Subject: Small four-wheel-drive robot chassis

Hello,

We supply mobile bases to firms that build teaching robots and prototype machines. They put their own arm, camera or sensors on top and sell the result. We need a four-wheel-drive skid-steer chassis that arrives ready to drive, with its battery, motor drive and controller aboard. It takes commands over a serial lead. We expect to buy 1,500 a year at about 130 euros each.

It must drive with 2 kg on top, climb a 20° ramp with that load, and turn on the spot with it for a few seconds at a time. Without load it should reach 1.2 m/s on a level floor with a charged battery. Standing still, the top must bear 80 N. An hour of ordinary indoor driving per charge is enough. Battery and motors should be of the 12 V class, which our service stock is built round.

It has to fit our trays: at most 270 mm long, 210 mm wide and 110 mm high, without plugs or payload. The mass limit is 1.8 kg ready to run. Door strips and cables on the floor call for 18 mm of ground clearance. Use is indoors and dry, but students will drive it into a wall and leave it pushing. That must not burn anything out.

Our customers bolt on parts with M3 screws or strap them down, and ask for new hole positions most years. The top must take a standard hobby servo: body 40.4 x 20 mm, lug holes on 49 x 10 mm, 28 mm deep below the lugs. The ends should take M12 lamps or sockets, and sensors that look ahead or at the floor.

Switching off, charging and loading a program must work with the payload in place. Battery and wiring should be protected from knocks, and a motor should be replaceable with hand tools.

Regards,
Purchasing, mobile bases

**Design reasoning**

**What the ramp, the turn and the parked load ask**

I design for 1.55 kg of robot plus 2 kg of payload, so each wheel carries 3.55 × 9.81 / 4 = 8.7 N.

- Ramp: 3.55 × 9.81 × sin 20° = 11.9 N of pull.
- Turn on the spot: at a friction of 0.8 the tyres scrub sideways. With a wheelbase of 142 mm, a track of 167 mm and a diagonal of 219 mm, each wheel needs 0.8 × 8.7 × 142/219 × 0.0475 = 0.21 N m.
- Parked: 80 N in the middle of the deck plus the robot's own 15 N puts 24 N on each wheel.

**Four driven wheels in a short, wide box**

1. **One gearmotor a wheel.** Two motors with a belt on each side would save two motors. Each would then need 0.43 N m in the turn, almost the 0.45 N m peak of the motor I choose, and the two axles without a motor would need their own bearings. A steered axle can't turn on the spot.

2. **Wheels directly on the gearmotor shafts.** Separate wheel bearings would spare the gearbox bush, but they add bearings and housings at four corners. The price aim decides against them. The tyre's middle is 16.5 mm outside the bush. The weakest place is the start of the shaft's flat, 15.5 mm from the load: 24 × 15.5 / 5.2 mm³ = about 72 MPa. A turn with 2 kg is harder on it, with up to 7 N sideways at the floor: (8.7 × 15.5 + 7 × 47.5) / 5.2 = about 90 MPa. Hardened stainless steel, which yields above 500 MPa, bears that. The bush will wear. Its life under this overhung load stays open: the gearbox maker must confirm it, or the output needs a ball bearing.

3. **Motor: 25 mm spur gearmotor, 12 V, 34:1, 320 rpm unloaded.** It gives 0.20 N m rated and 0.45 N m peak. Four wheels pull 4 × 0.20 / 0.0475 = 16.8 N at the rating, against 11.9 N on the ramp. The turn is slightly over the rating, which suits a few seconds.

4. **The motors set the body's width.** Two 52 mm units face each other in the 129 mm between the side panels. With one in place, 129 − 56 = 73 mm is left beside its tags. The second is 68 mm over shaft and tags, so it still goes in.

5. **Battery and board set the wheelbase.** Between the 25 mm gearboxes, 142 mm leaves 117 mm. The 56 mm battery and 54 mm board lie there side by side, low on the floor.

6. **Height comes from the servo.** Floor 2 mm, gap under the board 4, board 1.6, components 10.9 and servo room 28.5 add up to the body's 47 mm. The rear motors' solder tags stand one above the other to keep clear of the servo.

**A body whose holes can change every year**

7. **Six screwed sheet panels.** A flat plate with four motor brackets is simpler but leaves battery and wiring open to knocks. A moulded body would need a large mould for 1,500 a year, and altering with each new hole pattern. Laser-cut panels need only a new cutting file.

8. **2 mm aluminium 5052-H32, powder coated.** The panels weigh about 0.43 kg. In steel of the same thickness they would weigh about 1.26 kg and take the robot to 2.4 kg.

9. **The deck decides the thickness.** It spans 109 mm between the side flanges, and its openings leave 51 mm of metal on the centre line. Under 80 N in the middle the mean bending stress is (80 × 109 / 4) / (51 × 2² / 6) = 64 MPa, about 0.4 of yield. At 1.5 mm it would be 114 MPa, about 0.7.

10. **One side panel and one end panel, each used twice.** The end panel's 12.4 mm holes take M12 lamps in front and the charging and data sockets behind. Its 45° slopes hold sensors that look at the floor.

**Wheels and grip**

11. **Die-cast A380 wheels.** At 6,000 a year a die pays against turning 89 mm bar. A plastic wheel would need a metal insert for the bore and set screws. The shaft's tip stops on a step in the bore, which fixes the wheel's position. One of the two M3 set screws bears on the shaft's flat.

12. **Natural rubber tyres, 95 mm.** A rib, squeezed 12% in the rim's groove, carries the torque.

**Power, and a robot left pushing at a wall**

13. **Three lithium-ion cells: 11.1 V, 2.6 Ah, 12 A.** Each motor has its own H-bridge, limited to 2.3 A. All four draw 9.2 A at most, under the 10 A main fuse. A resettable fuse beside each bridge is warmed by it and cuts off a stalled motor, by estimate within half a minute. The fuse alone would miss a wheel that slips at a wall with 2 kg aboard: its motor draws 1.65 A, and its winding takes 6.5 W against 2.9 W at the rating. So the driver board needs a second small controller, independent of the loaded program, to guard the motors. It isn't in the model yet. It is to switch a motor off for 10 s once its r.m.s. current over the last 10 s passes the rated 1.1 A. A stalled motor would be off after about 2 s, with the fuse behind the guard.

14. **Switch and sockets in the rear panel,** where no payload covers them. The switch sits 3 mm back, so its lever stays just within the tyres' length. It works a power transistor and carries no motor current. The data socket leads to a small controller on the driver board, which takes the commands.

**Leads**

- Battery: two 1 mm² leads to a keyed plug.
- Motors: a red and a black AWG 22 lead each, tied to the can so that no pull reaches the solder tags.
- Rear panel: eight AWG 24 leads to two keyed plugs.
- No lead crosses a moving joint.

**Making**

- Floor, deck: laser-cut, deburred, coated. The floor's seats for pressed parts are drilled.
- Side panels: laser-cut, two bends, holes near the bends drilled afterwards.
- End panels: laser-cut, four 45° bends, holes near the bends drilled, lead-ins milled.
- Wheels: die-cast, web holes milled, coated, set-screw holes tapped, turned.
- Tyres: pressed in a two-part mould.
- Driver board: etched, placed and soldered.
- Bought: gearmotors, battery, switch, sockets, plugs, ties, clinch nuts, studs, standoffs and screws. One M3 x 6 button screw serves panels, motors and board.

**Assembly**

1. Press standoffs and pilot studs into the floor, and eight nuts into each side panel.
2. Set the sides on the studs and screw them from below.
3. Bring the motors in through the open ends, screw them on and tie their leads.
4. Fit switch and sockets to the rear panel, then slide on and screw both end panels.
5. Screw in the board, then tie down the battery.
6. Fit tyres to wheels and wheels to shafts, and tighten the set screws through the gap between rim and body.
7. Plug in the leads, the battery last, and screw on the deck.

To change a motor, take off its wheel, the deck and the end panel next to it.

**Check against the brief**

- Size: met. 237 x 182 x 95 mm against 270 x 210 x 110; the stretched tyres add under 1 mm to length and height.
- Mass 1.8 kg: met by estimate. Panels 0.43, motors 0.45, wheels with tyres 0.46, electrics 0.20 and fasteners 0.03 make 1.57 kg in rounded figures, close to the 1.55 kg that I design for.
- 2 kg up 20°: met by calculation, 16.8 N against 11.9 N. It won't tip back while the common centre of mass is central and under 71 / tan 20° = 195 mm high.
- Turn on the spot with 2 kg: met for short turns, 0.21 N m against 0.45 N m peak. It is over the 0.20 N m rating, so not for long spins: the guard, once fitted, will end one after about 9 s.
- 1.2 m/s: met by calculation. At 11.1 V and an assumed 0.55 A a motor turns 320 × 9.78 / 11.42 = 274 rpm, or 1.36 m/s.
- 80 N on top: not fully shown. For a load in the middle the deck has 64 MPa on average and the shaft about 72 MPa. The peaks beside the deck's openings, and a load off the middle, must still be worked out, and the deck thickened if they reach yield.
- Clearance 18 mm: met, 21.4 mm under the crossed battery ties.
- One hour: to be tested. 2.6 Ah / (4 × 0.55 + 0.1 A) = 1.1 h; at rated torque only about 35 minutes.
- 12 V class: met, 11.1 V nominal.
- Ready to drive, with commands over a serial lead: open. Battery and data socket are aboard; bridges, fuses and controller are chosen in the circuit, but must still be laid out on the driver board.
- Servo: met, 28.5 mm free below the deck's top against 28, and a window of 41.2 x 20.6 mm against 40.4 x 20.
- M3, straps, M12 and sensors: met by the holes and slots in deck and ends, for M12 parts that reach at most 17 mm behind the face, just short of the motors' lead ties. The upright faces' 2.8 mm sensor holes take screws only up to M2.5; the slopes take M3.
- Switching, charging and programming under payload: met.
- Protection from knocks: met; the box encloses battery and wiring, though its openings admit dust and thin objects.
- Motor change with hand tools: met. The spare part is the gearmotor with its leads and plug fitted, because the leads are soldered to its tags.
- Left pushing at a wall: missed as drawn. With 2 kg aboard the wheels can slip at 0.8 × 8.7 × 0.0475 = 0.33 N m, over the rating, without stalling, and no fuse is sure to open. The guard must be added to the board, then tested at a wall. It would let a motor run for 10 × 1.1² / 1.65² = 4.4 s and rest for 10 s, so its winding would take 6.5 × 4.4 / 14.4 = 2.0 W on average, against 2.9 W at the rating.
- Yearly hole changes: met by laser cutting.
- 130 euros: not costed; quotes for 1,500 sets a year must settle it before release. Laser-cut panels without dies, shared panels, die-cast wheels and no separate wheel bearings serve it.

Other trade-offs: there is no suspension, so a wheel can lift on uneven ground. Without encoders the robot can't correct its own drift. At rated torque on all four wheels, the motors' fuses are sure to hold for only about five minutes, by estimate; their size stays open until that is measured on a warm board. The motor's figures must be measured on a sample before buying.

design.py (build123d, millimetres) builds the pieces and their assembly, and ends with product, the parts list, where each made piece names the folder of its shop programs. Its other words: bodies: what moves as one, the first standing still; joins: how the copies of a body hold; joints: a tree, each at 0 in the pose drawn; couples: gears, screws, belts and cables; rolls: how it runs on the floor; cables: drawn only; order: each copy with the way it comes from, and how far; show: about six seconds of the product at work; along: threaded on before the wire is fixed; in_place: wound, tied or threaded where it sits; carries: the load of its use; yearly: how many are made in a year; spec: the ratings, loads, sizes and flows of such a product; drives: what moves each axis; tools: tool points with their payload. Part 1 of 2:

FILE: design.py
"""Four-wheel-drive skid-steer robot chassis: six screwed panels, four gearmotors, four wheels.

The front is at -x, the left side at -y.
"""
from math import acos, asin, cos, radians, sin, sqrt, tan

from build123d import *


# ---------------------------------------------------------------- chassis
WHEELBASE = 142
OVERALL_W = 182
TYRE_D = 95
AXLE_Z = TYRE_D / 2
BODY_L, BODY_W, BODY_H = 208, 133, 47
SHEET = 2
BEND_R = 2  # inside radius of every bend
SEAM = 0.5  # gap between neighbouring panels, before the coat
EDGE_BREAK = 0.3
DECK_Z = AXLE_Z + BODY_H / 2  # top of the deck
FLOOR_Z = AXLE_Z - BODY_H / 2  # underside of the floor
M3, M3_PITCH, M3_CLEAR = 3, 0.5, 3.4
SPARE_D = 3.2  # holes for the user's boards and sensors
SCREW_Y = 59.5  # line of the body screws
DECK_SCREW_X, LIP_SCREW_X = 61, 83

# ---------------------------------------------------------------- deck and floor
DECK_L = 149
CORNER_R = 1
SLOT_W = 5
CROSS_SLOTS = [(-49.5, 31, SLOT_W), (7, 36, 6)]  # x, length, width
LONG_SLOT_L = 50
SERVO_X = 42.5
LONG_SLOTS = [(-24, 35.5), (SERVO_X, 25)]  # x, y to each side
TRIANGLE_BASE_X, TRIANGLE_HALF, TRIANGLE_R = -36, 22, 5  # centres of the corner arcs
SERVO_L, SERVO_W, SERVO_R = 41.2, 20.6, 0.5  # window for a standard hobby servo, 40.4 x 20; the body is free for 28.5 below the deck's top
SERVO_HOLES, SERVO_HOLE_D = (49, 10), 4.5  # standard hobby servo lugs
SERVO_SLIT_L, SERVO_SLIT_W = 55, 2  # clears the ribs of the servo's lugs
LEAD_HOLES = [(-68.5, 19.5, 6), (-68.5, -15.5, 8)]  # x, y, d: for the user's leads
PAIRED_HOLES = [(-56.5, 26.5), (-2.5, 26.5), (-54, 55), (-38, 55), (0, SCREW_Y), (9, 55),
                (32.5, 34), (61.5, 34), (39, 39), (55, 39), (39, 54), (55, 54), (70.5, 40)]
SINGLE_HOLES = [(-44, 24.5), (-17, 25), (-52, 41.5), (-47, 48), (-7, 42), (-2, 42), (-51, -48)]
TIE_SLOT = (2.5, 6)
PILOT_X = 24  # two studs in the floor locate each side panel

# ---------------------------------------------------------------- end panel
NOSE = 12  # leg of the 45 degree slopes; the lower slope and lip mirror the upper ones
LIP_PLAY = 0.5  # of the lips over the side panels' flanges; the coat takes half, and the screws close the rest
LIP_LEAD = 0.8  # lead-in under each lip's edge
END_H = BODY_H + LIP_PLAY
FACE_H = END_H - 2 * NOSE
END_DEPTH = (BODY_L - DECK_L) / 2 - SEAM
LIP_HOLE_AT = BODY_L / 2 - LIP_SCREW_X  # from the end face
LIP_HOLES, LIP_PITCH = 5, 18
SLOPE_HOLES, SLOPE_PITCH = 9, 15
ROSETTE_D, ROSETTE_R, ROSETTE_HOLE_D = 7, 6.7, 2.8
ROSETTE_SPAN = 89  # between the two four-hole rosettes
LAMP_D, LAMP_SPAN = 12.4, 47  # for M12 lamps and sockets, with room for the coat
LAMP_SHIFT = -2.5  # the lamp holes and the eight-hole rosette stand off centre
ROSETTES = [(-ROSETTE_SPAN / 2, 4), (LAMP_SHIFT, 8), (ROSETTE_SPAN / 2, 4)]  # place across the face, holes

# ---------------------------------------------------------------- side panel
SIDE_H = BODY_H - 2 * SHEET
SIDE_L = BODY_L - 2 * (SHEET + SEAM)
SIDE_FACE_H = FACE_H - 2 * (SHEET + SEAM) * tan(radians(22.5))
FLANGE_L, FLANGE_W = 180, 12
NUT_ROOM_D = 7  # notches in the flanges, for M3 nuts under the deck's outer holes
EAR_H = 33  # the web's ends stay clear of the bends
SIDE_HOLE_D = 4
BOSS_HOLE_D = 7.4  # 25 mm gearbox face: its 7 mm boss, with room for the coat
OPTION_PCD, OPTION_OFFSET = 31, 7  # six spare holes, on the screw circle of a 37 mm gearbox
CLINCH_HOLE_D = 4.2  # M3 self-clinching nut

# ---------------------------------------------------------------- wheel and tyre
WHEEL_W = 15
RIM_D, RIM_BORE_D, RIM_CHAMFER = 89, 76, 0.4
WEB_T, WEB_FILLET = 3.6, 1.5
RECESS = (WHEEL_W - WEB_T) / 2
DRAFT = 4
WEB_HOLES, WEB_HOLE_D, WEB_PCD = 5, 19.5, 48
BOSS_D, BOSS_TOP, BOSS_FILLET, BOSS_EDGE_R = 17, 14, 1.5, 0.5
HUB_D, HUB_L = 14, 7  # inner hub
BORE_D, BORE_SINK_D, BORE_LEAD = 4, 7, EDGE_BREAK
STOP_BORE_D, MOUTH_DEPTH = 3.5, 5  # the bore narrows to a step, which the shaft's tip stops on
SET_SCREW_Z, SET_SCREW_L = -HUB_L / 2, 5
SET_SCREW_ANGLES = (0, 120)  # the first bears on the shaft's flat
GROOVE_W, GROOVE_DEPTH = 6, 2.5  # keeps the tyre on
TYRE_W, TYRE_EDGE_R = 13.5, 2.5
RIB_W, RIB_H, RIB_R = 6.8, 1.8, 0.8  # the groove squeezes the rib by 12%, which carries the torque
TYRE_STRETCH = 0.8  # moulded this much under the rim's diameter; the tread's growth on the rim is left out
WHEEL_Y = OVERALL_W / 2 - WHEEL_W  # inner face of the rim

# ---------------------------------------------------------------- 25 mm gearmotor
MOTOR_Y = BODY_W / 2 - SHEET  # gearbox face
GEARBOX_D, GEARBOX_L, SLEEVE_T = 25, 21, 0.8
FRONT_PLATE_T, MID_PLATE_T, REAR_PLATE_T, POST_D = 5, 0.9, 3.5, 5
MOTOR_SCREW_SPAN, MOTOR_THREAD_L = 17, 4.5  # 25 mm gearbox face: two M3
BUSH_D, BUSH_PROUD = 7, 2.5  # 25 mm gearbox face: centring boss
SHAFT_L, SHAFT_FLAT, SHAFT_FLAT_L = 9.5, 3.5, 8.5  # 4 mm D shaft
BORE_DEPTH = MOTOR_Y + BUSH_PROUD + SHAFT_L - WHEEL_Y + HUB_L  # of the shaft in the wheel's hub
PLAY, END_PLAY = 0.03, 0.1
MODULE = 0.3
STAGES = [(11, 30), (12, 29), (12, 29), (13, 28)]  # teeth of pinion and gear, from the output to the motor: 34:1
PINION_D, GEAR_D = ([MODULE * stage[k] for stage in STAGES] for k in (0, 1))
LAYSHAFT_Y = (PINION_D[0] + GEAR_D[0]) / 2
PIN_D, PINION_W, GEAR_W, OUTPUT_GEAR_W = 1.5, 3.6, 2.4, 2
CLUSTER_STEP = (PINION_W + GEAR_W) / 2 + END_PLAY
CLUSTER_SEATS = [(y, -FRONT_PLATE_T - END_PLAY - k * CLUSTER_STEP) for k, y in enumerate((LAYSHAFT_Y, 0, LAYSHAFT_Y))]
CAN_D, CAN_L, CAN_T = 24.4, 28, 1  # size 370 motor: the unit is 52 long, and 68 over its shaft and tags
CAP_T, CAP_BOSS_D, CAP_BOSS_H = 3, 6.2, 2
MAGNET_BORE_D, MAGNET_L, MAGNET_ARC = 16, 16, 140
ROTOR_D, ROTOR_SHAFT_D, WINDING_D, WINDING_END = 15.4, 2, 13, 2.5
COMMUTATOR_D, COMMUTATOR_L = 5, 4.5
TAG_X, TAG_L, TAG_W, TAG_T, BRUSH_W = 8.5, 4, 2.5, 0.5, 2
TAG_TURN = 90  # the tags stand one above the other, clear of the servo's room
CAN_END = -GEARBOX_L - CAN_L
MOTOR_END = CAN_END - CAP_T
STACK_Z = -GEARBOX_L - CAN_T - END_PLAY - 1 - WINDING_END  # front of the laminations and magnets

# ---------------------------------------------------------------- electrics
BOARD_L, BOARD_W, BOARD_T, BOARD_R = 54, 104, 1.6, 3
BOARD_X, BOARD_HOLES, BOARD_HOLE_D = 30, (45, 95), 3.2  # the board lies low, under the servo's room
STANDOFF_L = 6  # M3 self-clinching standoff, from the floor's underside
BOARD_Z = FLOOR_Z + STANDOFF_L
BOARD_TOP = BOARD_Z + BOARD_T
MOTOR_SOCKET_X, MOTOR_SOCKET_Y = 11, 45.5  # on the board, whose x points to the front
BATTERY_SOCKET_AT, DATA_HEADER_AT, POWER_HEADER_AT = (20, 0), (3, 18), (3, -18)  # on the board
XH = dict(poles=2, l=7.4, w=5.8, h=7, pitch=2.5, pin=0.64, hole=1.0, plug_h=7.5)  # JST XH
XH4 = dict(XH, poles=4, l=12.4, hole=0.95)  # JST XH
PH4 = dict(poles=4, l=9.9, w=4.5, h=6, pitch=2, pin=0.5, hole=0.75, plug_h=6)  # JST PH
VH = dict(poles=2, l=7.9, w=8.5, h=9.4, pitch=3.96, pin=1.14, hole=1.7, plug_h=10.5)  # JST VH
SOCKET_WALL, SOCKET_FLOOR, SOCKET_KEY_W, PIN_TAIL, PLUG_GRIP = 0.8, 2, 1.2, 3.2, 0.05
BATTERY_L, BATTERY_W, BATTERY_H, BATTERY_X, BATTERY_EDGE_R = 56, 69, 19, -29, 1.5  # three 18650 cells
BATTERY_TOP = FLOOR_Z + SHEET + BATTERY_H
BATTERY_TIE = dict(w=4.8, t=1.3, head=(8, 7.9, 5.6))
LEAD_TIE = dict(w=2.5, t=1, head=(5, 4.7, 3.6))
TIE_SPAN, TIE_BEND_R, TIE_HEAD_X, LEAD_TIE_Y = 40, 0.6, -12, 21
LEAD_D, BATTERY_LEAD_D, PANEL_LEAD_D = 1.6, 2, 1.2  # AWG 22 for JST XH contacts, 1 mm2 for VH, and AWG 24 for XH and PH
LEAD_BEND = 3.2  # radius of a lead's bends, in diameters
LEAD_RISE = sqrt(((CAN_D + LEAD_D) / 2) ** 2 - (XH["pitch"] / 2) ** 2)  # of a pair of leads that lies on a motor's can
PANEL_RUN_Z, PANEL_DROP_X, PANEL_LANE = 64.5, 86, 2  # the rear panel's leads pass over the motors and drop behind them

# ---------------------------------------------------------------- main switch: M6 toggle, in the rear panel's middle rosette
TOGGLE_D, TOGGLE_PITCH, TOGGLE_BUSH_L = 6, 0.75, 9
TOGGLE_CASE = (13.2, 7.9, 9.7)
TOGGLE_KEYWAY = (0.5, 1)  # deep, wide
TOGGLE_PIVOT, TOGGLE_BALL_D, TOGGLE_TILT = 6.9, 4.3, 12.5
TOGGLE_LEVER_L, TOGGLE_NECK_D, TOGGLE_TIP_D = 11.1, 2, 3
TOGGLE_TAG, TOGGLE_TAG_XS = (0.8, 2, 4.2), (-4.7, 0)
TOGGLE_NUT_AF, PANEL_NUT_H = 8, 2
WASHER_D, WASHER_BORE_D, WASHER_T, WASHER_TAB_W = 11, 6.2, 0.5, 2
TOGGLE_SETBACK = 3  # of the case behind the panel, which keeps the lever within the tyres

# ---------------------------------------------------------------- charging and data sockets: GX12, in the rear panel's lamp holes
GX_D, GX_PITCH, GX_FRONT, GX_BACK, GX_NUT_AF = 12, 1, 9.5, 6.5, 14
GX_FLANGE_D, GX_FLANGE_T, GX_BORE_D, GX_BORE_DEPTH, GX_KEY = 15, 2, 9.6, 8.5, (2.2, 1.2)
GX_PCD, GX_PIN_D, GX_PIN_L, GX_CUP_L = 5.4, 1, 17.5, 3.5
CHARGE_POLES, DATA_POLES = 2, 4

# ---------------------------------------------------------------- fasteners
SCREW_L = 6  # one size for panels, motors and board
HEAD_D, HEAD_H, HEAD_RIM, HEAD_TOP_D, HEAD_R, HEAD_KEY, HEAD_KEY_DEPTH = 5.7, 1.65, 0.25, 2.5, 3.2, 2, 1.1  # ISO 7380 M3
SET_KEY, SET_KEY_DEPTH, TIP_CHAMFER = 1.5, 2, 0.35  # ISO 4026 M3
CLINCH_D, CLINCH_H, CLINCH_SHANK = 6.3, 1.5, 0.9
PILOT_L = 6  # M3 self-clinching stud

UP = (Align.CENTER, Align.CENTER, Align.MIN)
DOWN = (Align.CENTER, Align.CENTER, Align.MAX)


def both(*points):
    """Each point, and its mirror image across the x axis."""
    return [(x, side * y) for x, y in points for side in (-1, 1)]


# ================================================================ panels
def deck_outline():
    with BuildSketch() as flat:
        RectangleRounded(DECK_L, BODY_W, CORNER_R)
        with GridLocations(2 * DECK_SCREW_X, 2 * SCREW_Y, 2, 2):
            Circle(M3_CLEAR / 2, mode=Mode.SUBTRACT)
    return flat.sketch


def make_deck():
    with BuildSketch() as triangle:
        Polygon((TRIANGLE_BASE_X, -TRIANGLE_HALF), (TRIANGLE_BASE_X + TRIANGLE_HALF, 0), (TRIANGLE_BASE_X, TRIANGLE_HALF), align=None)
        offset(amount=TRIANGLE_R)
    with BuildPart() as deck:
        extrude(deck_outline(), amount=SHEET)
        with BuildSketch():  # openings and strap slots
            add(triangle.sketch)
            for x, length, width in CROSS_SLOTS:
                with Locations((x, 0)):
                    SlotOverall(length, width, rotation=90)
            with Locations(*both(*LONG_SLOTS)):
                SlotOverall(LONG_SLOT_L, SLOT_W)
            with Locations((SERVO_X, 0)):
                RectangleRounded(SERVO_L, SERVO_W, SERVO_R)
                SlotOverall(SERVO_SLIT_L, SERVO_SLIT_W)
        extrude(amount=SHEET, mode=Mode.SUBTRACT)
        with Locations((SERVO_X, 0, SHEET)), GridLocations(*SERVO_HOLES, 2, 2):
            Hole(SERVO_HOLE_D / 2)
        for x, y, d in LEAD_HOLES:
            with Locations((x, y, SHEET)):
                Hole(d / 2)
        with Locations(*both(*PAIRED_HOLES), *SINGLE_HOLES):
            Hole(SPARE_D / 2)
    return deck.part


STANDOFFS = both(*[(BOARD_X + way * BOARD_HOLES[0] / 2, BOARD_HOLES[1] / 2) for way in (-1, 1)])
PILOTS = both((-PILOT_X, SCREW_Y), (PILOT_X, SCREW_Y))
FLOOR_SEATS = [*[(x, y, CLINCH_HOLE_D) for x, y in STANDOFFS], *[(x, y, M3) for x, y in PILOTS]]


def floor_blank():
    with BuildSketch() as flat:
        add(deck_outline())
        with Locations((BATTERY_X, 0)):  # slots for the battery's ties: two along the body and one across
            with GridLocations(BATTERY_L + BATTERY_TIE["t"], TIE_SPAN, 2, 2):
                RectangleRounded(*TIE_SLOT, CORNER_R / 2, mode=Mode.SUBTRACT)
            with GridLocations(0, BATTERY_W + BATTERY_TIE["t"], 1, 2):
                RectangleRounded(*TIE_SLOT, CORNER_R / 2, rotation=90, mode=Mode.SUBTRACT)
    return flat.sketch


def make_floor():
    with BuildPart() as floor:
        extrude(floor_blank(), amount=SHEET)
        for x, y, d in FLOOR_SEATS:
            with Locations((x, y, SHEET)):
                Hole(d / 2)
    return floor.part


def end_face_holes():
    """Lamp holes and sensor rosettes of the upright face."""
    with BuildSketch() as holes:
        for x, count in ROSETTES:
            with Locations((x, 0)):
                Circle(ROSETTE_D / 2)
                with PolarLocations(ROSETTE_R, count):
                    Circle(ROSETTE_HOLE_D / 2)
        with Locations((LAMP_SHIFT, 0)), GridLocations(LAMP_SPAN, 0, 2, 1):
            Circle(LAMP_D / 2)
    return holes.sketch


def make_end_panel():
    """The outside of the upright face lies on z = 0; slopes and lips rise along +z."""
    half = [(FACE_H / 2, 0), (END_H / 2, NOSE), (END_H / 2, END_DEPTH)]
    shift = SHEET * tan(radians(22.5))
    inner = [(FACE_H / 2 - shift, SHEET), (END_H / 2 - SHEET, NOSE + shift), (END_H / 2 - SHEET, END_DEPTH)]
    with BuildPart() as panel:
        with BuildSketch(Plane.YZ):
            with BuildLine():
                FilletPolyline(*[(-y, z) for y, z in half[::-1]], *half, radius=BEND_R + SHEET)
                FilletPolyline(*[(-y, z) for y, z in inner[::-1]], *inner, radius=BEND_R)
                for side in (-1, 1):
                    Line((side * END_H / 2, END_DEPTH), (side * (END_H / 2 - SHEET), END_DEPTH))
            make_face()
        extrude(amount=BODY_W / 2, both=True)
        chamfer(panel.edges().filter_by(Axis.X).group_by(Axis.Z)[-1].sort_by(Axis.Y)[1:3], LIP_LEAD)
        extrude(end_face_holes(), amount=SHEET, mode=Mode.SUBTRACT)
        for side in (-1, 1):
            slope = Plane((0, side * (FACE_H + NOSE) / 2, NOSE / 2), x_dir=(1, 0, 0), z_dir=(0, -side, 1))
            lip = Plane((0, side * END_H / 2, LIP_HOLE_AT), x_dir=(1, 0, 0), z_dir=(0, -side, 0))
            with BuildSketch(slope):
                with GridLocations(SLOPE_PITCH, 0, SLOPE_HOLES, 1):
                    Circle(SPARE_D / 2)
            extrude(amount=SHEET, mode=Mode.SUBTRACT)
            with BuildSketch(lip):
                with GridLocations(LIP_PITCH, 0, LIP_HOLES, 1):
                    Circle(SPARE_D / 2)
                with GridLocations(2 * SCREW_Y, 0, 2, 1):
                    Circle(M3_CLEAR / 2)
            extrude(amount=SHEET, mode=Mode.SUBTRACT)
    return panel.part


def side_web():
    """The side panel's web between its bends, with the holes for two gearmotors."""
    flat_h = SIDE_H - 2 * (BEND_R + SHEET)
    ear_x = SIDE_L / 2 - (EAR_H - SIDE_FACE_H) / 2
    quarter = [(SIDE_L / 2, SIDE_FACE_H / 2), (ear_x, EAR_H / 2), (FLANGE_L / 2, EAR_H / 2), (FLANGE_L / 2, flat_h / 2)]
    upper = quarter + [(-x, y) for x, y in quarter[::-1]]
    with BuildSketch() as web:
        Polygon(*upper, *[(-x, -y) for x, y in upper], align=None)
        Circle(SIDE_HOLE_D / 2, mode=Mode.SUBTRACT)
        with GridLocations(WHEELBASE, 0, 2, 1):
            Circle(BOSS_HOLE_D / 2, mode=Mode.SUBTRACT)
            with GridLocations(MOTOR_SCREW_SPAN, 0, 2, 1):
                Circle(M3_CLEAR / 2, mode=Mode.SUBTRACT)
        with GridLocations(WHEELBASE - 2 * OPTION_OFFSET, 0, 2, 1), PolarLocations(OPTION_PCD / 2, 6, start_angle=30):
            Circle(SPARE_D / 2, mode=Mode.SUBTRACT)
    return web.sketch


FLANGE_HOLE_AT = BODY_W / 2 - SCREW_Y  # from the side's outer face
CLINCH_XS = (-LIP_SCREW_X, -DECK_SCREW_X, DECK_SCREW_X, LIP_SCREW_X)
FLANGE_HOLES = [*[(x, CLINCH_HOLE_D) for x in CLINCH_XS], *[(x, SPARE_D) for x in (-PILOT_X, 0, PILOT_X)]]
FLANGE_NOTCHES = [(x, BODY_W / 2 - y) for x, y in PAIRED_HOLES if BODY_W / 2 - FLANGE_W - NUT_ROOM_D / 2 < y < SCREW_Y]


def flange_notches():
    """The notches in a flange's edge; y is measured from the side's outer face."""
    with BuildSketch() as notches:
        for x, depth in FLANGE_NOTCHES:
            SlotCenterPoint((x, depth + NUT_ROOM_D / 2), (x, depth), NUT_ROOM_D)
    return notches.sketch


def make_side_panel():
    """The outer face lies on z = 0; the flanges rise along +z."""
    with BuildPart() as panel:
        extrude(side_web(), amount=SHEET)
        with BuildSketch(Plane.YZ):  # both flanges with their bends
            with Locations((0, FLANGE_W)):
                RectangleRounded(SIDE_H, 2 * FLANGE_W, BEND_R + SHEET)
                RectangleRounded(SIDE_H - 2 * SHEET, 2 * (FLANGE_W - SHEET), BEND_R, mode=Mode.SUBTRACT)
                Rectangle(SIDE_H - 2 * (BEND_R + SHEET), 2 * FLANGE_W, mode=Mode.SUBTRACT)
            Rectangle(SIDE_H, 2 * FLANGE_W, mode=Mode.INTERSECT)
        extrude(amount=FLANGE_L / 2, both=True)
        for side in (-1, 1):
            with BuildSketch(Plane((0, side * SIDE_H / 2, FLANGE_HOLE_AT), x_dir=(1, 0, 0), z_dir=(0, -side, 0))):
                for x, d in FLANGE_HOLES:
                    with Locations((x, 0)):
                        Circle(d / 2)
            extrude(amount=SHEET, mode=Mode.SUBTRACT)
        with BuildSketch(Plane.XZ):
            add(flange_notches())
        extrude(amount=SIDE_H / 2, both=True, mode=Mode.SUBTRACT)
    return panel.part


# ================================================================ wheel and tyre
def wheel_section(stock=0.0, rim_draft=0.0):
    """Half section of the wheel, without bore and groove; with stock it is that of the casting."""
    lean = tan(radians(DRAFT))
    mouth, root = RIM_BORE_D / 2 + stock * lean, RIM_BORE_D / 2 - RECESS * lean
    rim = RIM_D / 2 + stock
    crown = [(rim + (WHEEL_W / 2 + stock) * tan(radians(rim_draft)), WHEEL_W / 2)] if rim_draft else []
    inner, outer = RECESS, RECESS + WEB_T
    hub_roots = [(HUB_D / 2 + (HUB_L + inner) * lean, inner), (BOSS_D / 2 + (BOSS_TOP - outer) * lean, outer)]
    with BuildSketch(Plane.XZ) as section:
        Polygon((0, -HUB_L - stock), (HUB_D / 2 - stock * lean, -HUB_L - stock), hub_roots[0], (root, inner), (mouth, -stock),
                (rim, -stock), *crown, (rim, WHEEL_W + stock), (mouth, WHEEL_W + stock), (root, outer), hub_roots[1],
                (BOSS_D / 2, BOSS_TOP), (0, BOSS_TOP), align=None)
        for corners, radius in (([(root, inner), (root, outer)], WEB_FILLET), (hub_roots, BOSS_FILLET), ([(BOSS_D / 2, BOSS_TOP)], BOSS_EDGE_R)):
            fillet([section.vertices().sort_by_distance((*corner, 0))[0] for corner in corners], radius)
    return section.sketch


def make_wheel():
    """The rim's inner face lies on z = 0; +z points away from the body."""
    with BuildPart() as wheel:
        revolve(wheel_section(), axis=Axis.Z)
        chamfer(wheel.edges().filter_by(GeomType.CIRCLE).sort_by(SortBy.RADIUS)[-4:], RIM_CHAMFER)  # both edges of both rim faces
        with BuildSketch(Plane.XZ):  # tyre groove
            with Locations((RIM_D / 2, WHEEL_W / 2)):
                Rectangle(2 * GROOVE_DEPTH, GROOVE_W)
        revolve(axis=Axis.Z, mode=Mode.SUBTRACT)
        with Locations((0, 0, RECESS + WEB_T)), PolarLocations(WEB_PCD / 2, WEB_HOLES):
            Hole(WEB_HOLE_D / 2)
        with Locations((0, 0, BOSS_TOP)):
            Hole(STOP_BORE_D / 2)
            CounterSinkHole(BORE_D / 2, BORE_SINK_D / 2, MOUTH_DEPTH, counter_sink_angle=90)
        with Locations((0, 0, -HUB_L)):  # H7 for the 4 mm motor shaft
            Cylinder(BORE_D / 2, BORE_DEPTH, align=UP, mode=Mode.SUBTRACT)
        chamfer(wheel.edges().group_by(Axis.Z)[0].sort_by(SortBy.RADIUS)[0], BORE_LEAD)
        for angle in SET_SCREW_ANGLES:  # M3
            with Locations(Rot(0, 0, angle) * Location((0, 0, SET_SCREW_Z), (0, 90, 0))):
                Cylinder(M3 / 2, HUB_D, align=UP, mode=Mode.SUBTRACT)
    return wheel.part


def make_tyre():
    seat = (RIM_D - TYRE_STRETCH) / 2
    with BuildPart() as tyre:
        with BuildSketch(Plane.XZ) as section:
            with Locations((seat, 0)):
                Rectangle(TYRE_D / 2 - seat, TYRE_W, align=(Align.MIN, Align.CENTER))
            fillet(section.vertices().group_by(Axis.X)[-1], TYRE_EDGE_R)
            with Locations((seat, 0)):  # rib for the rim's groove
                RectangleRounded(2 * RIB_H, RIB_W, RIB_R)
        revolve(axis=Axis.Z)
    return tyre.part


# ================================================================ gearmotor, bought as a unit
# The gearbox face lies on z = 0 and the shaft points to +z. Gears are drawn at their pitch circles
def make_gearbox():
    mid_plate = -FRONT_PLATE_T - OUTPUT_GEAR_W - 2 * END_PLAY
    room = GEARBOX_L - FRONT_PLATE_T - REAR_PLATE_T
    with BuildPart() as box:
        Cylinder(GEARBOX_D / 2, GEARBOX_L, align=DOWN)
        chamfer(box.edges().filter_by(GeomType.CIRCLE), EDGE_BREAK)
        with Locations((0, 0, -FRONT_PLATE_T)):
            Cylinder(GEARBOX_D / 2 - SLEEVE_T, room, align=DOWN, mode=Mode.SUBTRACT)
        with BuildSketch(Plane.XY.offset(mid_plate)):  # middle plate
            Circle(GEARBOX_D / 2 - SLEEVE_T / 2)
            with Locations((0, LAYSHAFT_Y)):
                Circle(PINION_D[0] / 2 + MODULE, mode=Mode.SUBTRACT)
        extrude(amount=-MID_PLATE_T)
        with BuildSketch(Plane.XY.offset(-FRONT_PLATE_T)):  # spacer posts and the layshaft
            with GridLocations(MOTOR_SCREW_SPAN, 0, 2, 1):
                Circle(POST_D / 2)
            with Locations((0, LAYSHAFT_Y)):
                Circle((PIN_D - PLAY) / 2)
        extrude(amount=-room)
        with Locations((0, 0, mid_plate - MID_PLATE_T)):  # pin of the middle cluster
            Cylinder((PIN_D - PLAY) / 2, 2 * CLUSTER_STEP, align=DOWN)
        Hole(BUSH_D / 2, FRONT_PLATE_T)
        with Locations((0, 0, -GEARBOX_L)):  # centres the motor
            Cylinder(CAP_BOSS_D / 2, REAR_PLATE_T, align=UP, mode=Mode.SUBTRACT)
        with GridLocations(MOTOR_SCREW_SPAN, 0, 2, 1):
            Hole(M3 / 2, MOTOR_THREAD_L)
    return box.part


def make_output_bush():
    with BuildPart() as bush:
        with Locations((0, 0, BUSH_PROUD)):
            Cylinder(BUSH_D / 2, BUSH_PROUD + FRONT_PLATE_T, align=DOWN)
        chamfer(bush.edges().sort_by(Axis.Z)[-1], EDGE_BREAK)
        Hole(BORE_D / 2)
    return bush.part


def make_output_shaft():
    tip, back = BUSH_PROUD + SHAFT_L, -FRONT_PLATE_T - END_PLAY
    with BuildPart() as shaft:
        with Locations((0, 0, back)):
            Cylinder((BORE_D - PLAY) / 2, tip - back, align=UP)
            Cylinder((GEAR_D[0] - PLAY) / 2, OUTPUT_GEAR_W, align=DOWN)
        chamfer(shaft.edges().sort_by(Axis.Z)[-1], EDGE_BREAK)
        with Locations((SHAFT_FLAT - BORE_D / 2, 0, tip)):
            Box(BORE_D, BORE_D, SHAFT_FLAT_L, align=(Align.MIN, Align.CENTER, Align.MAX), mode=Mode.SUBTRACT)
    return shaft.part


def cluster_gear(stage):
    """The pinion of a stage, in one piece with the gear of the stage that drives it."""
    with BuildPart() as gear:
        Cylinder((PINION_D[stage] - PLAY) / 2, PINION_W, align=DOWN)
        with Locations((0, 0, -PINION_W)):
            Cylinder((GEAR_D[stage + 1] - PLAY) / 2, GEAR_W, align=DOWN)
        Hole(PIN_D / 2)
    return gear.part


def make_third_gear():
    return cluster_gear(0)


def make_second_gear():
    return cluster_gear(1)


def make_first_gear():
    return cluster_gear(2)


def make_motor_can():
    with BuildPart() as can:
        with Locations((0, 0, -GEARBOX_L)):
            Cylinder(CAN_D / 2, CAN_L, align=DOWN)
        fillet(can.edges().sort_by(Axis.Z)[-1], CAN_T)
        with Locations((0, 0, CAN_END)):
            Cylinder(CAN_D / 2 - CAN_T, CAN_L - CAN_T, align=UP, mode=Mode.SUBTRACT)
        with Locations((0, 0, -GEARBOX_L)):  # front bush
            Cylinder(CAP_BOSS_D / 2, CAP_BOSS_H, align=UP)
        Hole(ROTOR_SHAFT_D / 2)
    return can.part


def make_magnet():
    with BuildPart() as magnet:
        with BuildSketch(Plane.XZ):
            with Locations((MAGNET_BORE_D / 2, STACK_Z)):
                Rectangle((CAN_D - MAGNET_BORE_D) / 2 - CAN_T, MAGNET_L, align=(Align.MIN, Align.MAX))
        revolve(axis=Axis.Z, revolution_arc=MAGNET_ARC)
    return magnet.part


def make_rotor():
    pinion_z = -GEARBOX_L + REAR_PLATE_T + END_PLAY
    with BuildPart() as rotor:
        with BuildSketch(Plane.XY.offset(STACK_Z)):  # three-pole laminations
            Circle(ROTOR_D / 2)
            with PolarLocations(ROTOR_D / 2, 3):
                Rectangle(ROTOR_D - WINDING_D + 1, 2, mode=Mode.SUBTRACT)
        extrude(amount=-MAGNET_L)
        with Locations((0, 0, STACK_Z + WINDING_END)):  # windings
            Cylinder(WINDING_D / 2, MAGNET_L + 2 * WINDING_END, align=DOWN)
        with Locations((0, 0, CAN_END + END_PLAY)):  # commutator, and the thrust collar at the far end
            Cylinder((COMMUTATOR_D - PLAY) / 2, CAN_L - CAN_T - 2 * END_PLAY, align=UP)
        with Locations((0, 0, pinion_z)):
            Cylinder((ROTOR_SHAFT_D - PLAY) / 2, pinion_z - MOTOR_END + CAP_BOSS_H, align=DOWN)
            Cylinder((PINION_D[-1] - PLAY) / 2, GEAR_W + 2 * END_PLAY, align=UP)
    return rotor.part


def make_end_cap():
    with BuildPart() as cap:
        with Locations((0, 0, CAN_END)):
            Cylinder(CAN_D / 2, CAP_T, align=DOWN)
        chamfer(cap.edges().sort_by(Axis.Z)[0], EDGE_BREAK)
        with Locations((0, 0, MOTOR_END)):  # rear bush
            Cylinder(CAP_BOSS_D / 2, CAP_BOSS_H, align=DOWN)
        with Locations((0, 0, CAN_END)):
            Hole(ROTOR_SHAFT_D / 2)
            with GridLocations(2 * TAG_X, 0, 2, 1):
                Box(TAG_T, TAG_W, CAP_T, align=DOWN, mode=Mode.SUBTRACT)
    return cap.part


def make_brush():
    """A solder tag through the end cap, with the brush that rides on the commutator."""
    with BuildPart() as brush:
        with Locations((TAG_X, 0, MOTOR_END - TAG_L)):
            Box(TAG_T, TAG_W, TAG_L + CAP_T + COMMUTATOR_L - 1, align=UP)
        with Locations((COMMUTATOR_D / 2, 0, CAN_END + COMMUTATOR_L / 2)):
            Box(TAG_X - COMMUTATOR_D / 2, BRUSH_W, BRUSH_W, align=(Align.MIN, Align.CENTER, Align.CENTER))
    return brush.part


# ================================================================ electrics
MOTOR_SOCKETS = [(-end * MOTOR_SOCKET_X, -side * MOTOR_SOCKET_Y) for end in (-1, 1) for side in (-1, 1)]


def poles(kind):
    return GridLocations(kind["pitch"], 0, kind["poles"], 1)


def make_driver_board():
    with BuildPart() as board:
        with BuildSketch():
            RectangleRounded(BOARD_L, BOARD_W, BOARD_R)
        extrude(amount=BOARD_T)
        with GridLocations(*BOARD_HOLES, 2, 2):
            Hole(BOARD_HOLE_D / 2)
        for kind, places in ((XH, MOTOR_SOCKETS), (XH4, [POWER_HEADER_AT]), (PH4, [DATA_HEADER_AT]), (VH, [Location(BATTERY_SOCKET_AT, 90)])):
            with Locations(*places), poles(kind):
                Hole(kind["hole"] / 2)
    return board.part


def plug_section(kind, grip=0.0):
    """A plug's outline with its key."""
    with BuildSketch() as section:
        Rectangle(kind["l"] - 2 * SOCKET_WALL + grip, kind["w"] - 2 * SOCKET_WALL + grip)
        Rectangle(SOCKET_KEY_W, kind["w"] / 2, align=(Align.CENTER, Align.MIN))
    return section.sketch


def socket(kind):
    with BuildPart() as housing:
        Box(kind["l"], kind["w"], kind["h"], align=UP)
        extrude(Pos(0, 0, SOCKET_FLOOR) * plug_section(kind), amount=kind["h"], mode=Mode.SUBTRACT)
        with Locations((0, 0, -PIN_TAIL)), poles(kind):
            Box(kind["pin"], kind["pin"], PIN_TAIL + kind["h"] - 1, align=UP)
    return housing.part


def plug(kind):
    with BuildPart() as housing:
        extrude(plug_section(kind, PLUG_GRIP), amount=kind["plug_h"])
        chamfer(housing.edges().group_by(Axis.Z)[0], EDGE_BREAK)
        with Locations((0, 0, kind["plug_h"])):  # grip
            Box(kind["l"], kind["w"] - 2 * SOCKET_WALL, SOCKET_WALL, align=DOWN)
        with poles(kind):
            Box(kind["pin"], kind["pin"], kind["h"] - SOCKET_FLOOR, align=UP, mode=Mode.SUBTRACT)
    return housing.part


def make_motor_socket():
    return socket(XH)


def make_motor_plug():
    return plug(XH)


def make_battery_socket():
    return socket(VH)


def make_battery_plug():
    return plug(VH)


def make_power_header():
    return socket(XH4)


def make_power_plug():
    return plug(XH4)


def make_data_header():
    return socket(PH4)


def make_data_plug():
    return plug(PH4)


def make_main_switch():
    """The case's top lies on z = 0; the lever swings along x."""
    with BuildPart() as switch:
        Cylinder(TOGGLE_D / 2, TOGGLE_BUSH_L, align=UP)
        chamfer(switch.edges().sort_by(Axis.Z)[-1], EDGE_BREAK)
        with Locations((TOGGLE_D / 2, 0)):  # keyway for the tab washer
            Box(2 * TOGGLE_KEYWAY[0], TOGGLE_KEYWAY[1], TOGGLE_BUSH_L, align=UP, mode=Mode.SUBTRACT)
        with Locations((0, 0, TOGGLE_PIVOT - TOGGLE_BALL_D / 2 - END_PLAY)):
            Cylinder((TOGGLE_BALL_D + END_PLAY) / 2, TOGGLE_BUSH_L, align=UP, mode=Mode.SUBTRACT)
        Box(*TOGGLE_CASE, align=DOWN)
        with Locations(*[(x, 0, -TOGGLE_CASE[2]) for x in TOGGLE_TAG_XS]):
            Box(*TOGGLE_TAG, align=DOWN)
    return switch.part


def make_switch_lever():
    """The pivot lies at the origin."""
    with BuildPart() as lever:
        Sphere(TOGGLE_BALL_D / 2)
        Cone(TOGGLE_NECK_D / 2, TOGGLE_TIP_D / 2, TOGGLE_LEVER_L + TOGGLE_TIP_D / 2, align=UP)
        fillet(lever.edges().sort_by(Axis.Z)[-1], TOGGLE_NECK_D / 2)
    return lever.part


def make_switch_washer():
    with BuildPart() as washer:
        Cylinder(WASHER_D / 2, WASHER_T, align=UP)
        Hole(WASHER_BORE_D / 2)
    return washer.part


def make_tab_washer():
    """Its key lies in the bush's keyway, and its tab in a hole of the rosette."""
    key_x, tab_x = TOGGLE_D / 2 - TOGGLE_KEYWAY[0] + END_PLAY, -ROSETTE_R - WASHER_T / 2
    start = (Align.MIN, Align.CENTER, Align.MIN)
    with BuildPart() as washer:
        add(make_switch_washer())
        with Locations((key_x, 0)):
            Box(WASHER_BORE_D / 2 + WASHER_T - key_x, TOGGLE_KEYWAY[1] - 2 * END_PLAY, WASHER_T, align=start)
        with Locations((tab_x, 0)):
            Box(-tab_x - WASHER_D / 2 + WASHER_T, WASHER_TAB_W, WASHER_T, align=start)
            Box(WASHER_T, WASHER_TAB_W, SHEET, align=start)
    return washer.part


def gx_pins(count):
    return PolarLocations(GX_PCD / 2, count, start_angle=90 + 180 / count)


def gx_socket(count):
    """The flange bears on the back of the panel, at z = 0; the plug comes from +z."""
    with BuildPart() as shell:
        with Locations((0, 0, -GX_BACK)):
            Cylinder(GX_D / 2, GX_BACK + GX_FRONT, align=UP)
        chamfer(shell.edges().sort_by(Axis.Z)[-1], EDGE_BREAK)
        Cylinder(GX_FLANGE_D / 2, GX_FLANGE_T, align=DOWN)
        with BuildSketch(Plane.XY.offset(GX_FRONT)):  # keyed bore
            Circle(GX_BORE_D / 2)
            with Locations((0, GX_BORE_D / 2)):
                Rectangle(*GX_KEY)
        extrude(amount=-GX_BORE_DEPTH, mode=Mode.SUBTRACT)
        with Locations((0, 0, -GX_BACK - GX_CUP_L)), gx_pins(count):
            Cylinder(GX_PIN_D / 2, GX_PIN_L, align=UP)
    return shell.part


def make_charging_socket():
    return gx_socket(CHARGE_POLES)


def make_data_socket():
    return gx_socket(DATA_POLES)


def make_battery():
    with BuildPart() as pack:
        with BuildSketch(Plane.XZ):
            with Locations((0, BATTERY_H / 2)):
                SlotOverall(BATTERY_L, BATTERY_H)
        extrude(amount=BATTERY_W / 2, both=True)
        fillet(pack.faces().filter_by(Axis.Y).edges(), BATTERY_EDGE_R)
    return pack.part


def cable_tie(kind, bundle, head_at, head_x=0):
    """A tie drawn closed round a section in the xy plane; its head stands outside y = head_at."""
    length, width, height = kind["head"]
    with BuildPart() as tie:
        with BuildSketch():
            offset(bundle, amount=kind["t"])
            add(bundle, mode=Mode.SUBTRACT)
        extrude(amount=kind["w"] / 2, both=True)
        with Locations((head_x, head_at)):
            Box(length, height, width, align=(Align.CENTER, Align.MIN if head_at > 0 else Align.MAX, Align.CENTER))
    return tie.part


def make_battery_tie():
    """Round the cells and the floor, whose underside lies on y = 0."""
    with BuildSketch() as bundle:
        Rectangle(BATTERY_L, SHEET + BATTERY_H, align=(Align.CENTER, Align.MIN))
        fillet(bundle.vertices().group_by(Axis.Y)[-1], BATTERY_H / 2)
        fillet(bundle.vertices().group_by(Axis.Y)[0], TIE_BEND_R)
    return cable_tie(BATTERY_TIE, bundle.sketch, SHEET + BATTERY_H, TIE_HEAD_X)


def make_cross_tie():
    """Across the cells and the floor, whose underside lies on y = 0, and over the two other ties."""
    over, top = (TIE_SPAN + BATTERY_TIE["w"]) / 2 + TIE_BEND_R, SHEET + BATTERY_H
    half = [(over, -BATTERY_TIE["t"]), (BATTERY_W / 2, 0), (BATTERY_W / 2, top), (over, top + BATTERY_TIE["t"])]
    with BuildSketch() as bundle:
        Polygon(*half, *[(-x, y) for x, y in half[::-1]], align=None)
        for side in (0, -1):
            for corner, radius in ((0, TIE_BEND_R), (-1, BATTERY_EDGE_R)):
                fillet(bundle.vertices().group_by(Axis.X)[side].sort_by(Axis.Y)[corner], radius)
    return cable_tie(BATTERY_TIE, bundle.sketch, top + BATTERY_TIE["t"])


def make_lead_tie():
    """Round a motor's can and its two leads, so that no pull reaches the solder tags."""
    can_r, lead_r, lead_x = CAN_D / 2, LEAD_D / 2, XH["pitch"] / 2
    lean = asin(lead_x / (can_r + lead_r)) + acos((can_r - lead_r) / (can_r + lead_r))  # of the straight from can to lead
    on_can, on_lead = (can_r * sin(lean), can_r * cos(lean)), (lead_x + lead_r * sin(lean), LEAD_RISE + lead_r * cos(lean))
    with BuildSketch() as bundle:
        with BuildLine():
            ThreePointArc((-on_can[0], on_can[1]), (0, -can_r), on_can)
            Line((-lead_x, LEAD_RISE + lead_r), (lead_x, LEAD_RISE + lead_r))
            mirror([Line(on_can, on_lead), RadiusArc(on_lead, (lead_x, LEAD_RISE + lead_r), -lead_r)], about=Plane.YZ)
        make_face()
    return cable_tie(LEAD_TIE, bundle.sketch, -can_r)


# ================================================================ fasteners
def make_button_screw():
    with BuildPart() as screw:
        with BuildSketch(Plane.XZ):
            with BuildLine():
                crown, rim = (HEAD_TOP_D / 2, HEAD_H), (HEAD_D / 2, HEAD_RIM)
                Polyline(crown, (0, HEAD_H), (0, -SCREW_L), (M3 / 2 - TIP_CHAMFER, -SCREW_L), (M3 / 2, TIP_CHAMFER - SCREW_L), (M3 / 2, 0), (HEAD_D / 2, 0), rim)
                RadiusArc(rim, crown, -HEAD_R)
            make_face()
        revolve(axis=Axis.Z)
        with BuildSketch(Plane.XY.offset(HEAD_H)):
            RegularPolygon(HEAD_KEY / 2, 6, major_radius=False)
        extrude(amount=-HEAD_KEY_DEPTH, mode=Mode.SUBTRACT)
    return screw.part


def make_set_screw():
    with BuildPart() as screw:
        Cylinder(M3 / 2, SET_SCREW_L, align=DOWN)
        chamfer(screw.edges().sort_by(Axis.Z)[0], TIP_CHAMFER)
        with BuildSketch():
            RegularPolygon(SET_KEY / 2, 6, major_radius=False)
        extrude(amount=-SET_KEY_DEPTH, mode=Mode.SUBTRACT)
    return screw.part


def make_clinch_nut():
    with BuildPart() as nut:
        Cylinder(CLINCH_D / 2, CLINCH_H, align=UP)
        Cylinder(CLINCH_HOLE_D / 2, CLINCH_SHANK, align=DOWN)
        Hole(M3 / 2)
    return nut.part


def make_standoff():
    """The head that is pressed flush into the floor is left out."""
    with BuildPart() as standoff:
        Cylinder(CLINCH_HOLE_D / 2, STANDOFF_L, align=UP)
        Hole(M3 / 2)
    return standoff.part


def make_pilot_stud():
    """The head that is pressed flush into the floor is left out."""
    with BuildPart() as stud:
        Cylinder(M3 / 2, PILOT_L, align=UP)
        chamfer(stud.edges().sort_by(Axis.Z)[-1], TIP_CHAMFER)
    return stud.part


def panel_nut(thread_d, across_flats):
    with BuildPart() as nut:
        with BuildSketch():
            RegularPolygon(across_flats / 2, 6, major_radius=False)
        extrude(amount=PANEL_NUT_H)
        Hole(thread_d / 2)
    return nut.part


def make_switch_nut():
    return panel_nut(TOGGLE_D, TOGGLE_NUT_AF)


def make_socket_nut():
    return panel_nut(GX_D, GX_NUT_AF)


# ================================================================ places
# name, end (-1 front), side (-1 left), angle at which the wheel stands
CORNERS = [("front left", -1, -1, 41), ("front right", -1, 1, -104), ("rear left", 1, -1, 27), ("rear right", 1, 1, -70)]


def on_axle(end, side, y, angle=0):
    """A frame on an axle, y from the middle, with its z pointing outward."""
    return Location((end * WHEELBASE / 2, side * y, AXLE_Z), (-90 * side, 0, angle))


def facing(x, y, z, up):
    return Location((x, y, z), (0 if up > 0 else 180, 0, 0))

MOTORS = [on_axle(end, side, MOTOR_Y, 0 if side < 0 else 180) for _, end, side, _ in CORNERS]  # the plus tag is uppermost on both sides
SHAFTS = [on_axle(end, side, MOTOR_Y, angle) for _, end, side, angle in CORNERS]
WHEELS = [on_axle(end, side, WHEEL_Y, angle) for _, end, side, angle in CORNERS]
SET_SCREWS = [Rot(0, 0, angle) * Location((seat + SET_SCREW_L, 0, SET_SCREW_Z), (0, 90, 0))
              for angle, seat in zip(SET_SCREW_ANGLES, (SHAFT_FLAT - BORE_D / 2, (BORE_D - PLAY) / 2))]
BODY_FIXINGS = [(x, side, up) for side in (-1, 1) for up in (-1, 1) for x in CLINCH_XS]
ON_BOARD = Location((BOARD_X, 0, BOARD_TOP), (0, 0, 180))
MOTOR_SOCKET_PLACES = [ON_BOARD * Pos(x, y) for x, y in MOTOR_SOCKETS]
BATTERY_SOCKET_PLACE = ON_BOARD * Location(BATTERY_SOCKET_AT, 90)
POWER_HEADER_PLACE, DATA_HEADER_PLACE = ON_BOARD * Pos(*POWER_HEADER_AT), ON_BOARD * Pos(*DATA_HEADER_AT)
PLUGGED = Pos(0, 0, SOCKET_FLOOR)
IN_REAR = Plane((BODY_L / 2 - SHEET, -LAMP_SHIFT, AXLE_Z), x_dir=(0, 1, 0), z_dir=(1, 0, 0)).location  # inside of the rear face, z outward
CHARGE_PLACE, DATA_PLACE = IN_REAR * Pos(LAMP_SPAN / 2, 0), IN_REAR * Pos(-LAMP_SPAN / 2, 0)
SWITCH_SEAT = IN_REAR * Rot(0, 0, 90)  # the lever is up for on, and down for off
SWITCH_PLACE = SWITCH_SEAT * Pos(0, 0, -TOGGLE_SETBACK)
LEVER_PLACE = SWITCH_PLACE * Location((0, 0, TOGGLE_PIVOT), (0, -TOGGLE_TILT, 0))

if __name__ == "__main__":
    deck, floor, side_panel, end_panel = make_deck(), make_floor(), make_side_panel(), make_end_panel()
    wheel, tyre = make_wheel(), make_tyre()
    gearbox, output_bush, output_shaft = make_gearbox(), make_output_bush(), make_output_shaft()
    third_gear, second_gear, first_gear = make_third_gear(), make_second_gear(), make_first_gear()
    motor_can, magnet, rotor, end_cap, brush = make_motor_can(), make_magnet(), make_rotor(), make_end_cap(), make_brush()
    driver_board, battery = make_driver_board(), make_battery()
    battery_tie, cross_tie, lead_tie = make_battery_tie(), make_cross_tie(), make_lead_tie()
    motor_socket, motor_plug, battery_socket, battery_plug = make_motor_socket(), make_motor_plug(), make_battery_socket(), make_battery_plug()
    power_header, power_plug, data_header, data_plug = make_power_header(), make_power_plug(), make_data_header(), make_data_plug()
    main_switch, switch_lever, switch_nut = make_main_switch(), make_switch_lever(), make_switch_nut()
    switch_washer, tab_washer = make_switch_washer(), make_tab_washer()
    charging_socket, data_socket, socket_nut = make_charging_socket(), make_data_socket(), make_socket_nut()
    button_screw, set_screw = make_button_screw(), make_set_screw()
    clinch_nut, standoff, pilot_stud = make_clinch_nut(), make_standoff(), make_pilot_stud()

    assembly = Compound(children=[
        Location((0, 0, FLOOR_Z)) * floor,  # Floor-1
        Location((0, 0, DECK_Z - SHEET)) * deck,  # Deck-1
        *[Location((0, side * BODY_W / 2, AXLE_Z), (90 * side, 0, 0)) * side_panel for side in (-1, 1)],  # Side panel
        *[Location((end * BODY_L / 2, 0, AXLE_Z), (90, -90 * end, 0)) * end_panel for end in (-1, 1)],  # End panel
        *[facing(x, side * SCREW_Y, AXLE_Z + up * (SIDE_H / 2 - SHEET), -up) * clinch_nut for x, side, up in BODY_FIXINGS],  # Clinch nut
        *[facing(x, side * SCREW_Y, AXLE_Z + up * (END_H if abs(x) == LIP_SCREW_X else BODY_H) / 2, up) * button_screw for x, side, up in BODY_FIXINGS],  # Body screw
        *[place * gearbox for place in MOTORS],  # Gearbox
        *[place * output_bush for place in MOTORS],  # Output bush
        *[place * output_shaft for place in SHAFTS],  # Output shaft
        *[place * Pos(0, *CLUSTER_SEATS[0]) * third_gear for place in MOTORS],  # Third gear
        *[place * Pos(0, *CLUSTER_SEATS[1]) * second_gear for place in MOTORS],  # Second gear
        *[place * Pos(0, *CLUSTER_SEATS[2]) * first_gear for place in MOTORS],  # First gear
        *[place * motor_can for place in MOTORS],  # Motor can
        *[place * Rot(0, 0, TAG_TURN + turn - MAGNET_ARC / 2) * magnet for place in MOTORS for turn in (90, 270)],  # Motor magnet
        *[place * rotor for place in MOTORS],  # Motor rotor
        *[place * Rot(0, 0, TAG_TURN) * end_cap for place in MOTORS],  # Motor end cap
        *[place * Rot(0, 0, TAG_TURN + turn) * brush for place in MOTORS for turn in (0, 180)],  # Motor brush
        *[place * Pos(way * MOTOR_SCREW_SPAN / 2, 0, SHEET) * button_screw for place in MOTORS for way in (-1, 1)],  # Motor screw
        *[place * wheel for place in WHEELS],  # Wheel
        *[place * Pos(0, 0, WHEEL_W / 2) * tyre for place in WHEELS],  # Tyre
        *[place * seat * set_screw for place in WHEELS for seat in SET_SCREWS],  # Set screw
        *[Location((x, y, FLOOR_Z)) * pilot_stud for x, y in PILOTS],  # Pilot stud
        *[Location((x, y, FLOOR_Z)) * standoff for x, y in STANDOFFS],  # Standoff
        *[Location((x, y, BOARD_TOP)) * button_screw for x, y in STANDOFFS],  # Board screw
        ON_BOARD * Pos(0, 0, -BOARD_T) * driver_board,  # Driver board-1
        *[place * motor_socket for place in MOTOR_SOCKET_PLACES],  # Motor socket
        *[place * PLUGGED * motor_plug for place in MOTOR_SOCKET_PLACES],  # Motor plug
        BATTERY_SOCKET_PLACE * battery_socket,  # Battery socket-1
        BATTERY_SOCKET_PLACE * PLUGGED * battery_plug,  # Battery plug-1
        POWER_HEADER_PLACE * power_header,  # Power header-1
        POWER_HEADER_PLACE * PLUGGED * power_plug,  # Power plug-1
        DATA_HEADER_PLACE * data_header,  # Data header-1
        DATA_HEADER_PLACE * PLUGGED * data_plug,  # Data plug-1
        SWITCH_PLACE * main_switch,  # Main switch-1
        LEVER_PLACE * switch_lever,  # Switch lever-1
        SWITCH_SEAT * Pos(0, 0, -WASHER_T) * tab_washer,  # Tab washer-1
        SWITCH_SEAT * Pos(0, 0, SHEET) * switch_washer,  # Switch washer-1
        *[SWITCH_SEAT * Pos(0, 0, z) * switch_nut for z in (-WASHER_T - PANEL_NUT_H, SHEET + WASHER_T)],  # Switch nut
        CHARGE_PLACE * charging_socket,  # Charging socket-1
        DATA_PLACE * data_socket,  # Data socket-1
        *[place * Pos(0, 0, SHEET) * socket_nut for place in (CHARGE_PLACE, DATA_PLACE)],  # Socket nut
        Location((BATTERY_X, 0, FLOOR_Z + SHEET)) * battery,  # Battery-1
        *[Location((BATTERY_X, side * TIE_SPAN / 2, FLOOR_Z), (90, 0, 0)) * battery_tie for side in (-1, 1)],  # Battery tie
        Location((BATTERY_X, 0, FLOOR_Z), (90, 90, 0)) * cross_tie,  # Cross tie-1
        *[Location((end * WHEELBASE / 2, side * LEAD_TIE_Y, AXLE_Z), (90, 0, 0)) * lead_tie for _, end, side, _ in CORNERS],  # Lead tie
    ])


# ================================================================ product
def copies(name, *numbers):
    return [f"{name}-{n}" for n in numbers]


def of_corner(name, k, count=1):
    """The copies of a piece that belong to corner k, which has count of them."""
    return copies(name, *range(k * count + 1, (k + 1) * count + 1))


def fixings(name, test):
    return [f"{name}-{n}" for n, fixing in enumerate(BODY_FIXINGS, 1) if test(*fixing)]


def thread(start, end, d=M3, pitch=M3_PITCH, male=False):
    return {"male": male, "d": d, "pitch": pitch, "from": list(start), "to": list(end)}


def lead(d, colour, *corners):
    """A lead that runs straight from corner to corner, and bends round each."""
    corners = [Vector(corner) for corner in corners]
    ways = [(b - a).normalized() for a, b in zip(corners, corners[1:])]
    points = [(corners[0], ways[0])]
    for corner, before, after in zip(corners[1:], ways, ways[1:]):
        reach = LEAD_BEND * d * tan(radians(before.get_angle(after)) / 2)
        points += [(corner - before * reach, before), (corner + after * reach, after)]
    points.append((corners[-1], ways[-1]))
    return {"d": d, "finish": f"{colour} plastic",
            "through": [["frame", [round(v, 2) for v in at], [round(v, 3) for v in way]] for at, way in points]}


def plug_tops(place, kind):
    """Where the leads leave a plug, from pole 1 on."""
    return [(place * PLUGGED * pole * Pos(0, 0, kind["plug_h"])).position for pole in poles(kind).local_locations]


def motor_leads(k):
    """Red from the upper tag to pole 1 and black from the lower one, so that any motor fits any corner; both lie under the can's tie."""
    _, end, side, _ = CORNERS[k]
    axle_x, tag_y, lane = end * WHEELBASE / 2, side * (MOTOR_Y + MOTOR_END - TAG_L + LEAD_D / 2), XH["pitch"] / 2
    tie_z, loop_z = AXLE_Z + LEAD_RISE, AXLE_Z + LEAD_RISE + 2 * LEAD_D
    upper = [(axle_x - end * lane, tag_y, AXLE_Z + TAG_X)]
    lower = [(axle_x + end * lane, tag_y, AXLE_Z - TAG_X), (axle_x + end * CAP_BOSS_D, tag_y, AXLE_Z)]
    leads = []
    for way, colour, start, pole in zip((-1, 1), ("red", "black"), (upper, lower), plug_tops(MOTOR_SOCKET_PLACES[k], XH)):
        x, y = axle_x + end * way * lane, pole.Y + side * way * lane
        tied = [(x, side * (LEAD_TIE_Y + along * LEAD_TIE["w"]), tie_z) for along in (-1, 1)]
        leads.append(lead(LEAD_D, colour, *start, (x, tag_y, loop_z), *tied, (x, y, tie_z + LEAD_D), (pole.X, y, tie_z + LEAD_D), pole))
    return leads


def battery_leads():
    x, loop_z = BATTERY_X + (BATTERY_L - BATTERY_H) / 2, BATTERY_TOP + 4 * BATTERY_LEAD_D
    return [lead(BATTERY_LEAD_D, colour, (x, pole.Y, BATTERY_TOP), (x, pole.Y, loop_z), (pole.X, pole.Y, loop_z), pole)
            for colour, pole in zip(("red", "black"), plug_tops(BATTERY_SOCKET_PLACE, VH))]


def panel_lead(colour, pole, lane, tier, tag, from_side=False):
    """From a plug on the board, over a rear motor and down behind it to a tag on the rear panel; tier 1 runs outside tier 0."""
    x, y, z = PANEL_DROP_X + tier * PANEL_LANE, pole.Y + lane * PANEL_LANE, PANEL_RUN_Z + tier * PANEL_LANE
    last = (tag.X, y - PANEL_LANE, tag.Z) if from_side else (x, tag.Y, tag.Z)
    return lead(PANEL_LEAD_D, colour, pole, (pole.X, y, z), (x, y, z), last, tag)


def panel_leads():
    def cups(place, count):
        return [(place * pin * Pos(0, 0, -GX_BACK - GX_CUP_L)).position for pin in gx_pins(count).local_locations]

    tags = [(SWITCH_PLACE * Pos(x, 0, -TOGGLE_CASE[2] - TOGGLE_TAG[2] + TOGGLE_TAG[0])).position for x in TOGGLE_TAG_XS]
    on, common, minus, plus = plug_tops(POWER_HEADER_PLACE, XH4)
    rx, tx, reset, ground = plug_tops(DATA_HEADER_PLACE, PH4)
    charge, data = cups(CHARGE_PLACE, CHARGE_POLES), cups(DATA_PLACE, DATA_POLES)
    return [panel_lead("blue", on, -0.5, 0, tags[0], from_side=True), panel_lead("black", common, -1.5, 0, tags[1], from_side=True),
            panel_lead("black", minus, 0.5, 0, charge[0]), panel_lead("red", plus, 1.5, 0, charge[1]),
            panel_lead("green", rx, -1, 0, data[1]), panel_lead("yellow", tx, 0, 0, data[2]),
            panel_lead("blue", reset, -1, 1, data[0]), panel_lead("black", ground, 0, 1, data[3])]


# The gearmotor at 12 V: 2.4 ohm, 0.24 A unloaded, 0.235 N m for each ampere above that, and 1.1 N m stalled at 5 A
WHEEL_RPM = 320  # unloaded
RATED_TORQUE, RATED_AMPS = 0.2, 1.1  # 2.9 W in the winding
PEAK_TORQUE, PEAK_AMPS = 0.45, 2.3  # at the bridge's limit; a turn on the spot with 2 kg takes 0.21 N m at a friction of 0.8
GEARMOTOR = (f"gear motor 25 x {-MOTOR_END} mm, 4 mm D shaft, 12 V, {WHEEL_RPM} rpm unloaded, {RATED_TORQUE} N m at {RATED_AMPS} A, "
             "1.1 N m stalled at 5 A, 34:1 spur gearbox")
MOTOR_PIECES = [("Gearbox", 1), ("Output bush", 1), ("Output shaft", 1), ("Third gear", 1), ("Second gear", 1), ("First gear", 1),
                ("Motor can", 1), ("Motor magnet", 2), ("Motor rotor", 1), ("Motor end cap", 1), ("Motor brush", 2)]
SWITCH = "miniature toggle switch, M6 x 0.75 bush, on-off, solder tags, 30 V DC 3 A"
GX = {"material": "zinc alloy, nickel plated", "finish": "nickel", "grams": 6.1,
      "threads": [thread((0, 0, 0), (0, 0, GX_FRONT), GX_D, GX_PITCH, male=True)]}
HEADER = {"material": "PA6 with tinned brass pins", "finish": "white plastic"}
PLUG = {"material": "PA6 with tinned contacts", "finish": "white plastic"}
SCREW = {"bought": f"ISO7380 M3x{SCREW_L} with locking patch", "finish": "nickel"}
TIE = {"material": "PA66", "finish": "black plastic", "flexible": True}
PANEL = {"material": "aluminium 5052-H32", "finish": "gloss black paint"}

bodies, joints, couples, drives = {"frame": ["Floor-1"], "switch": ["Switch lever-1"]}, [], [], []
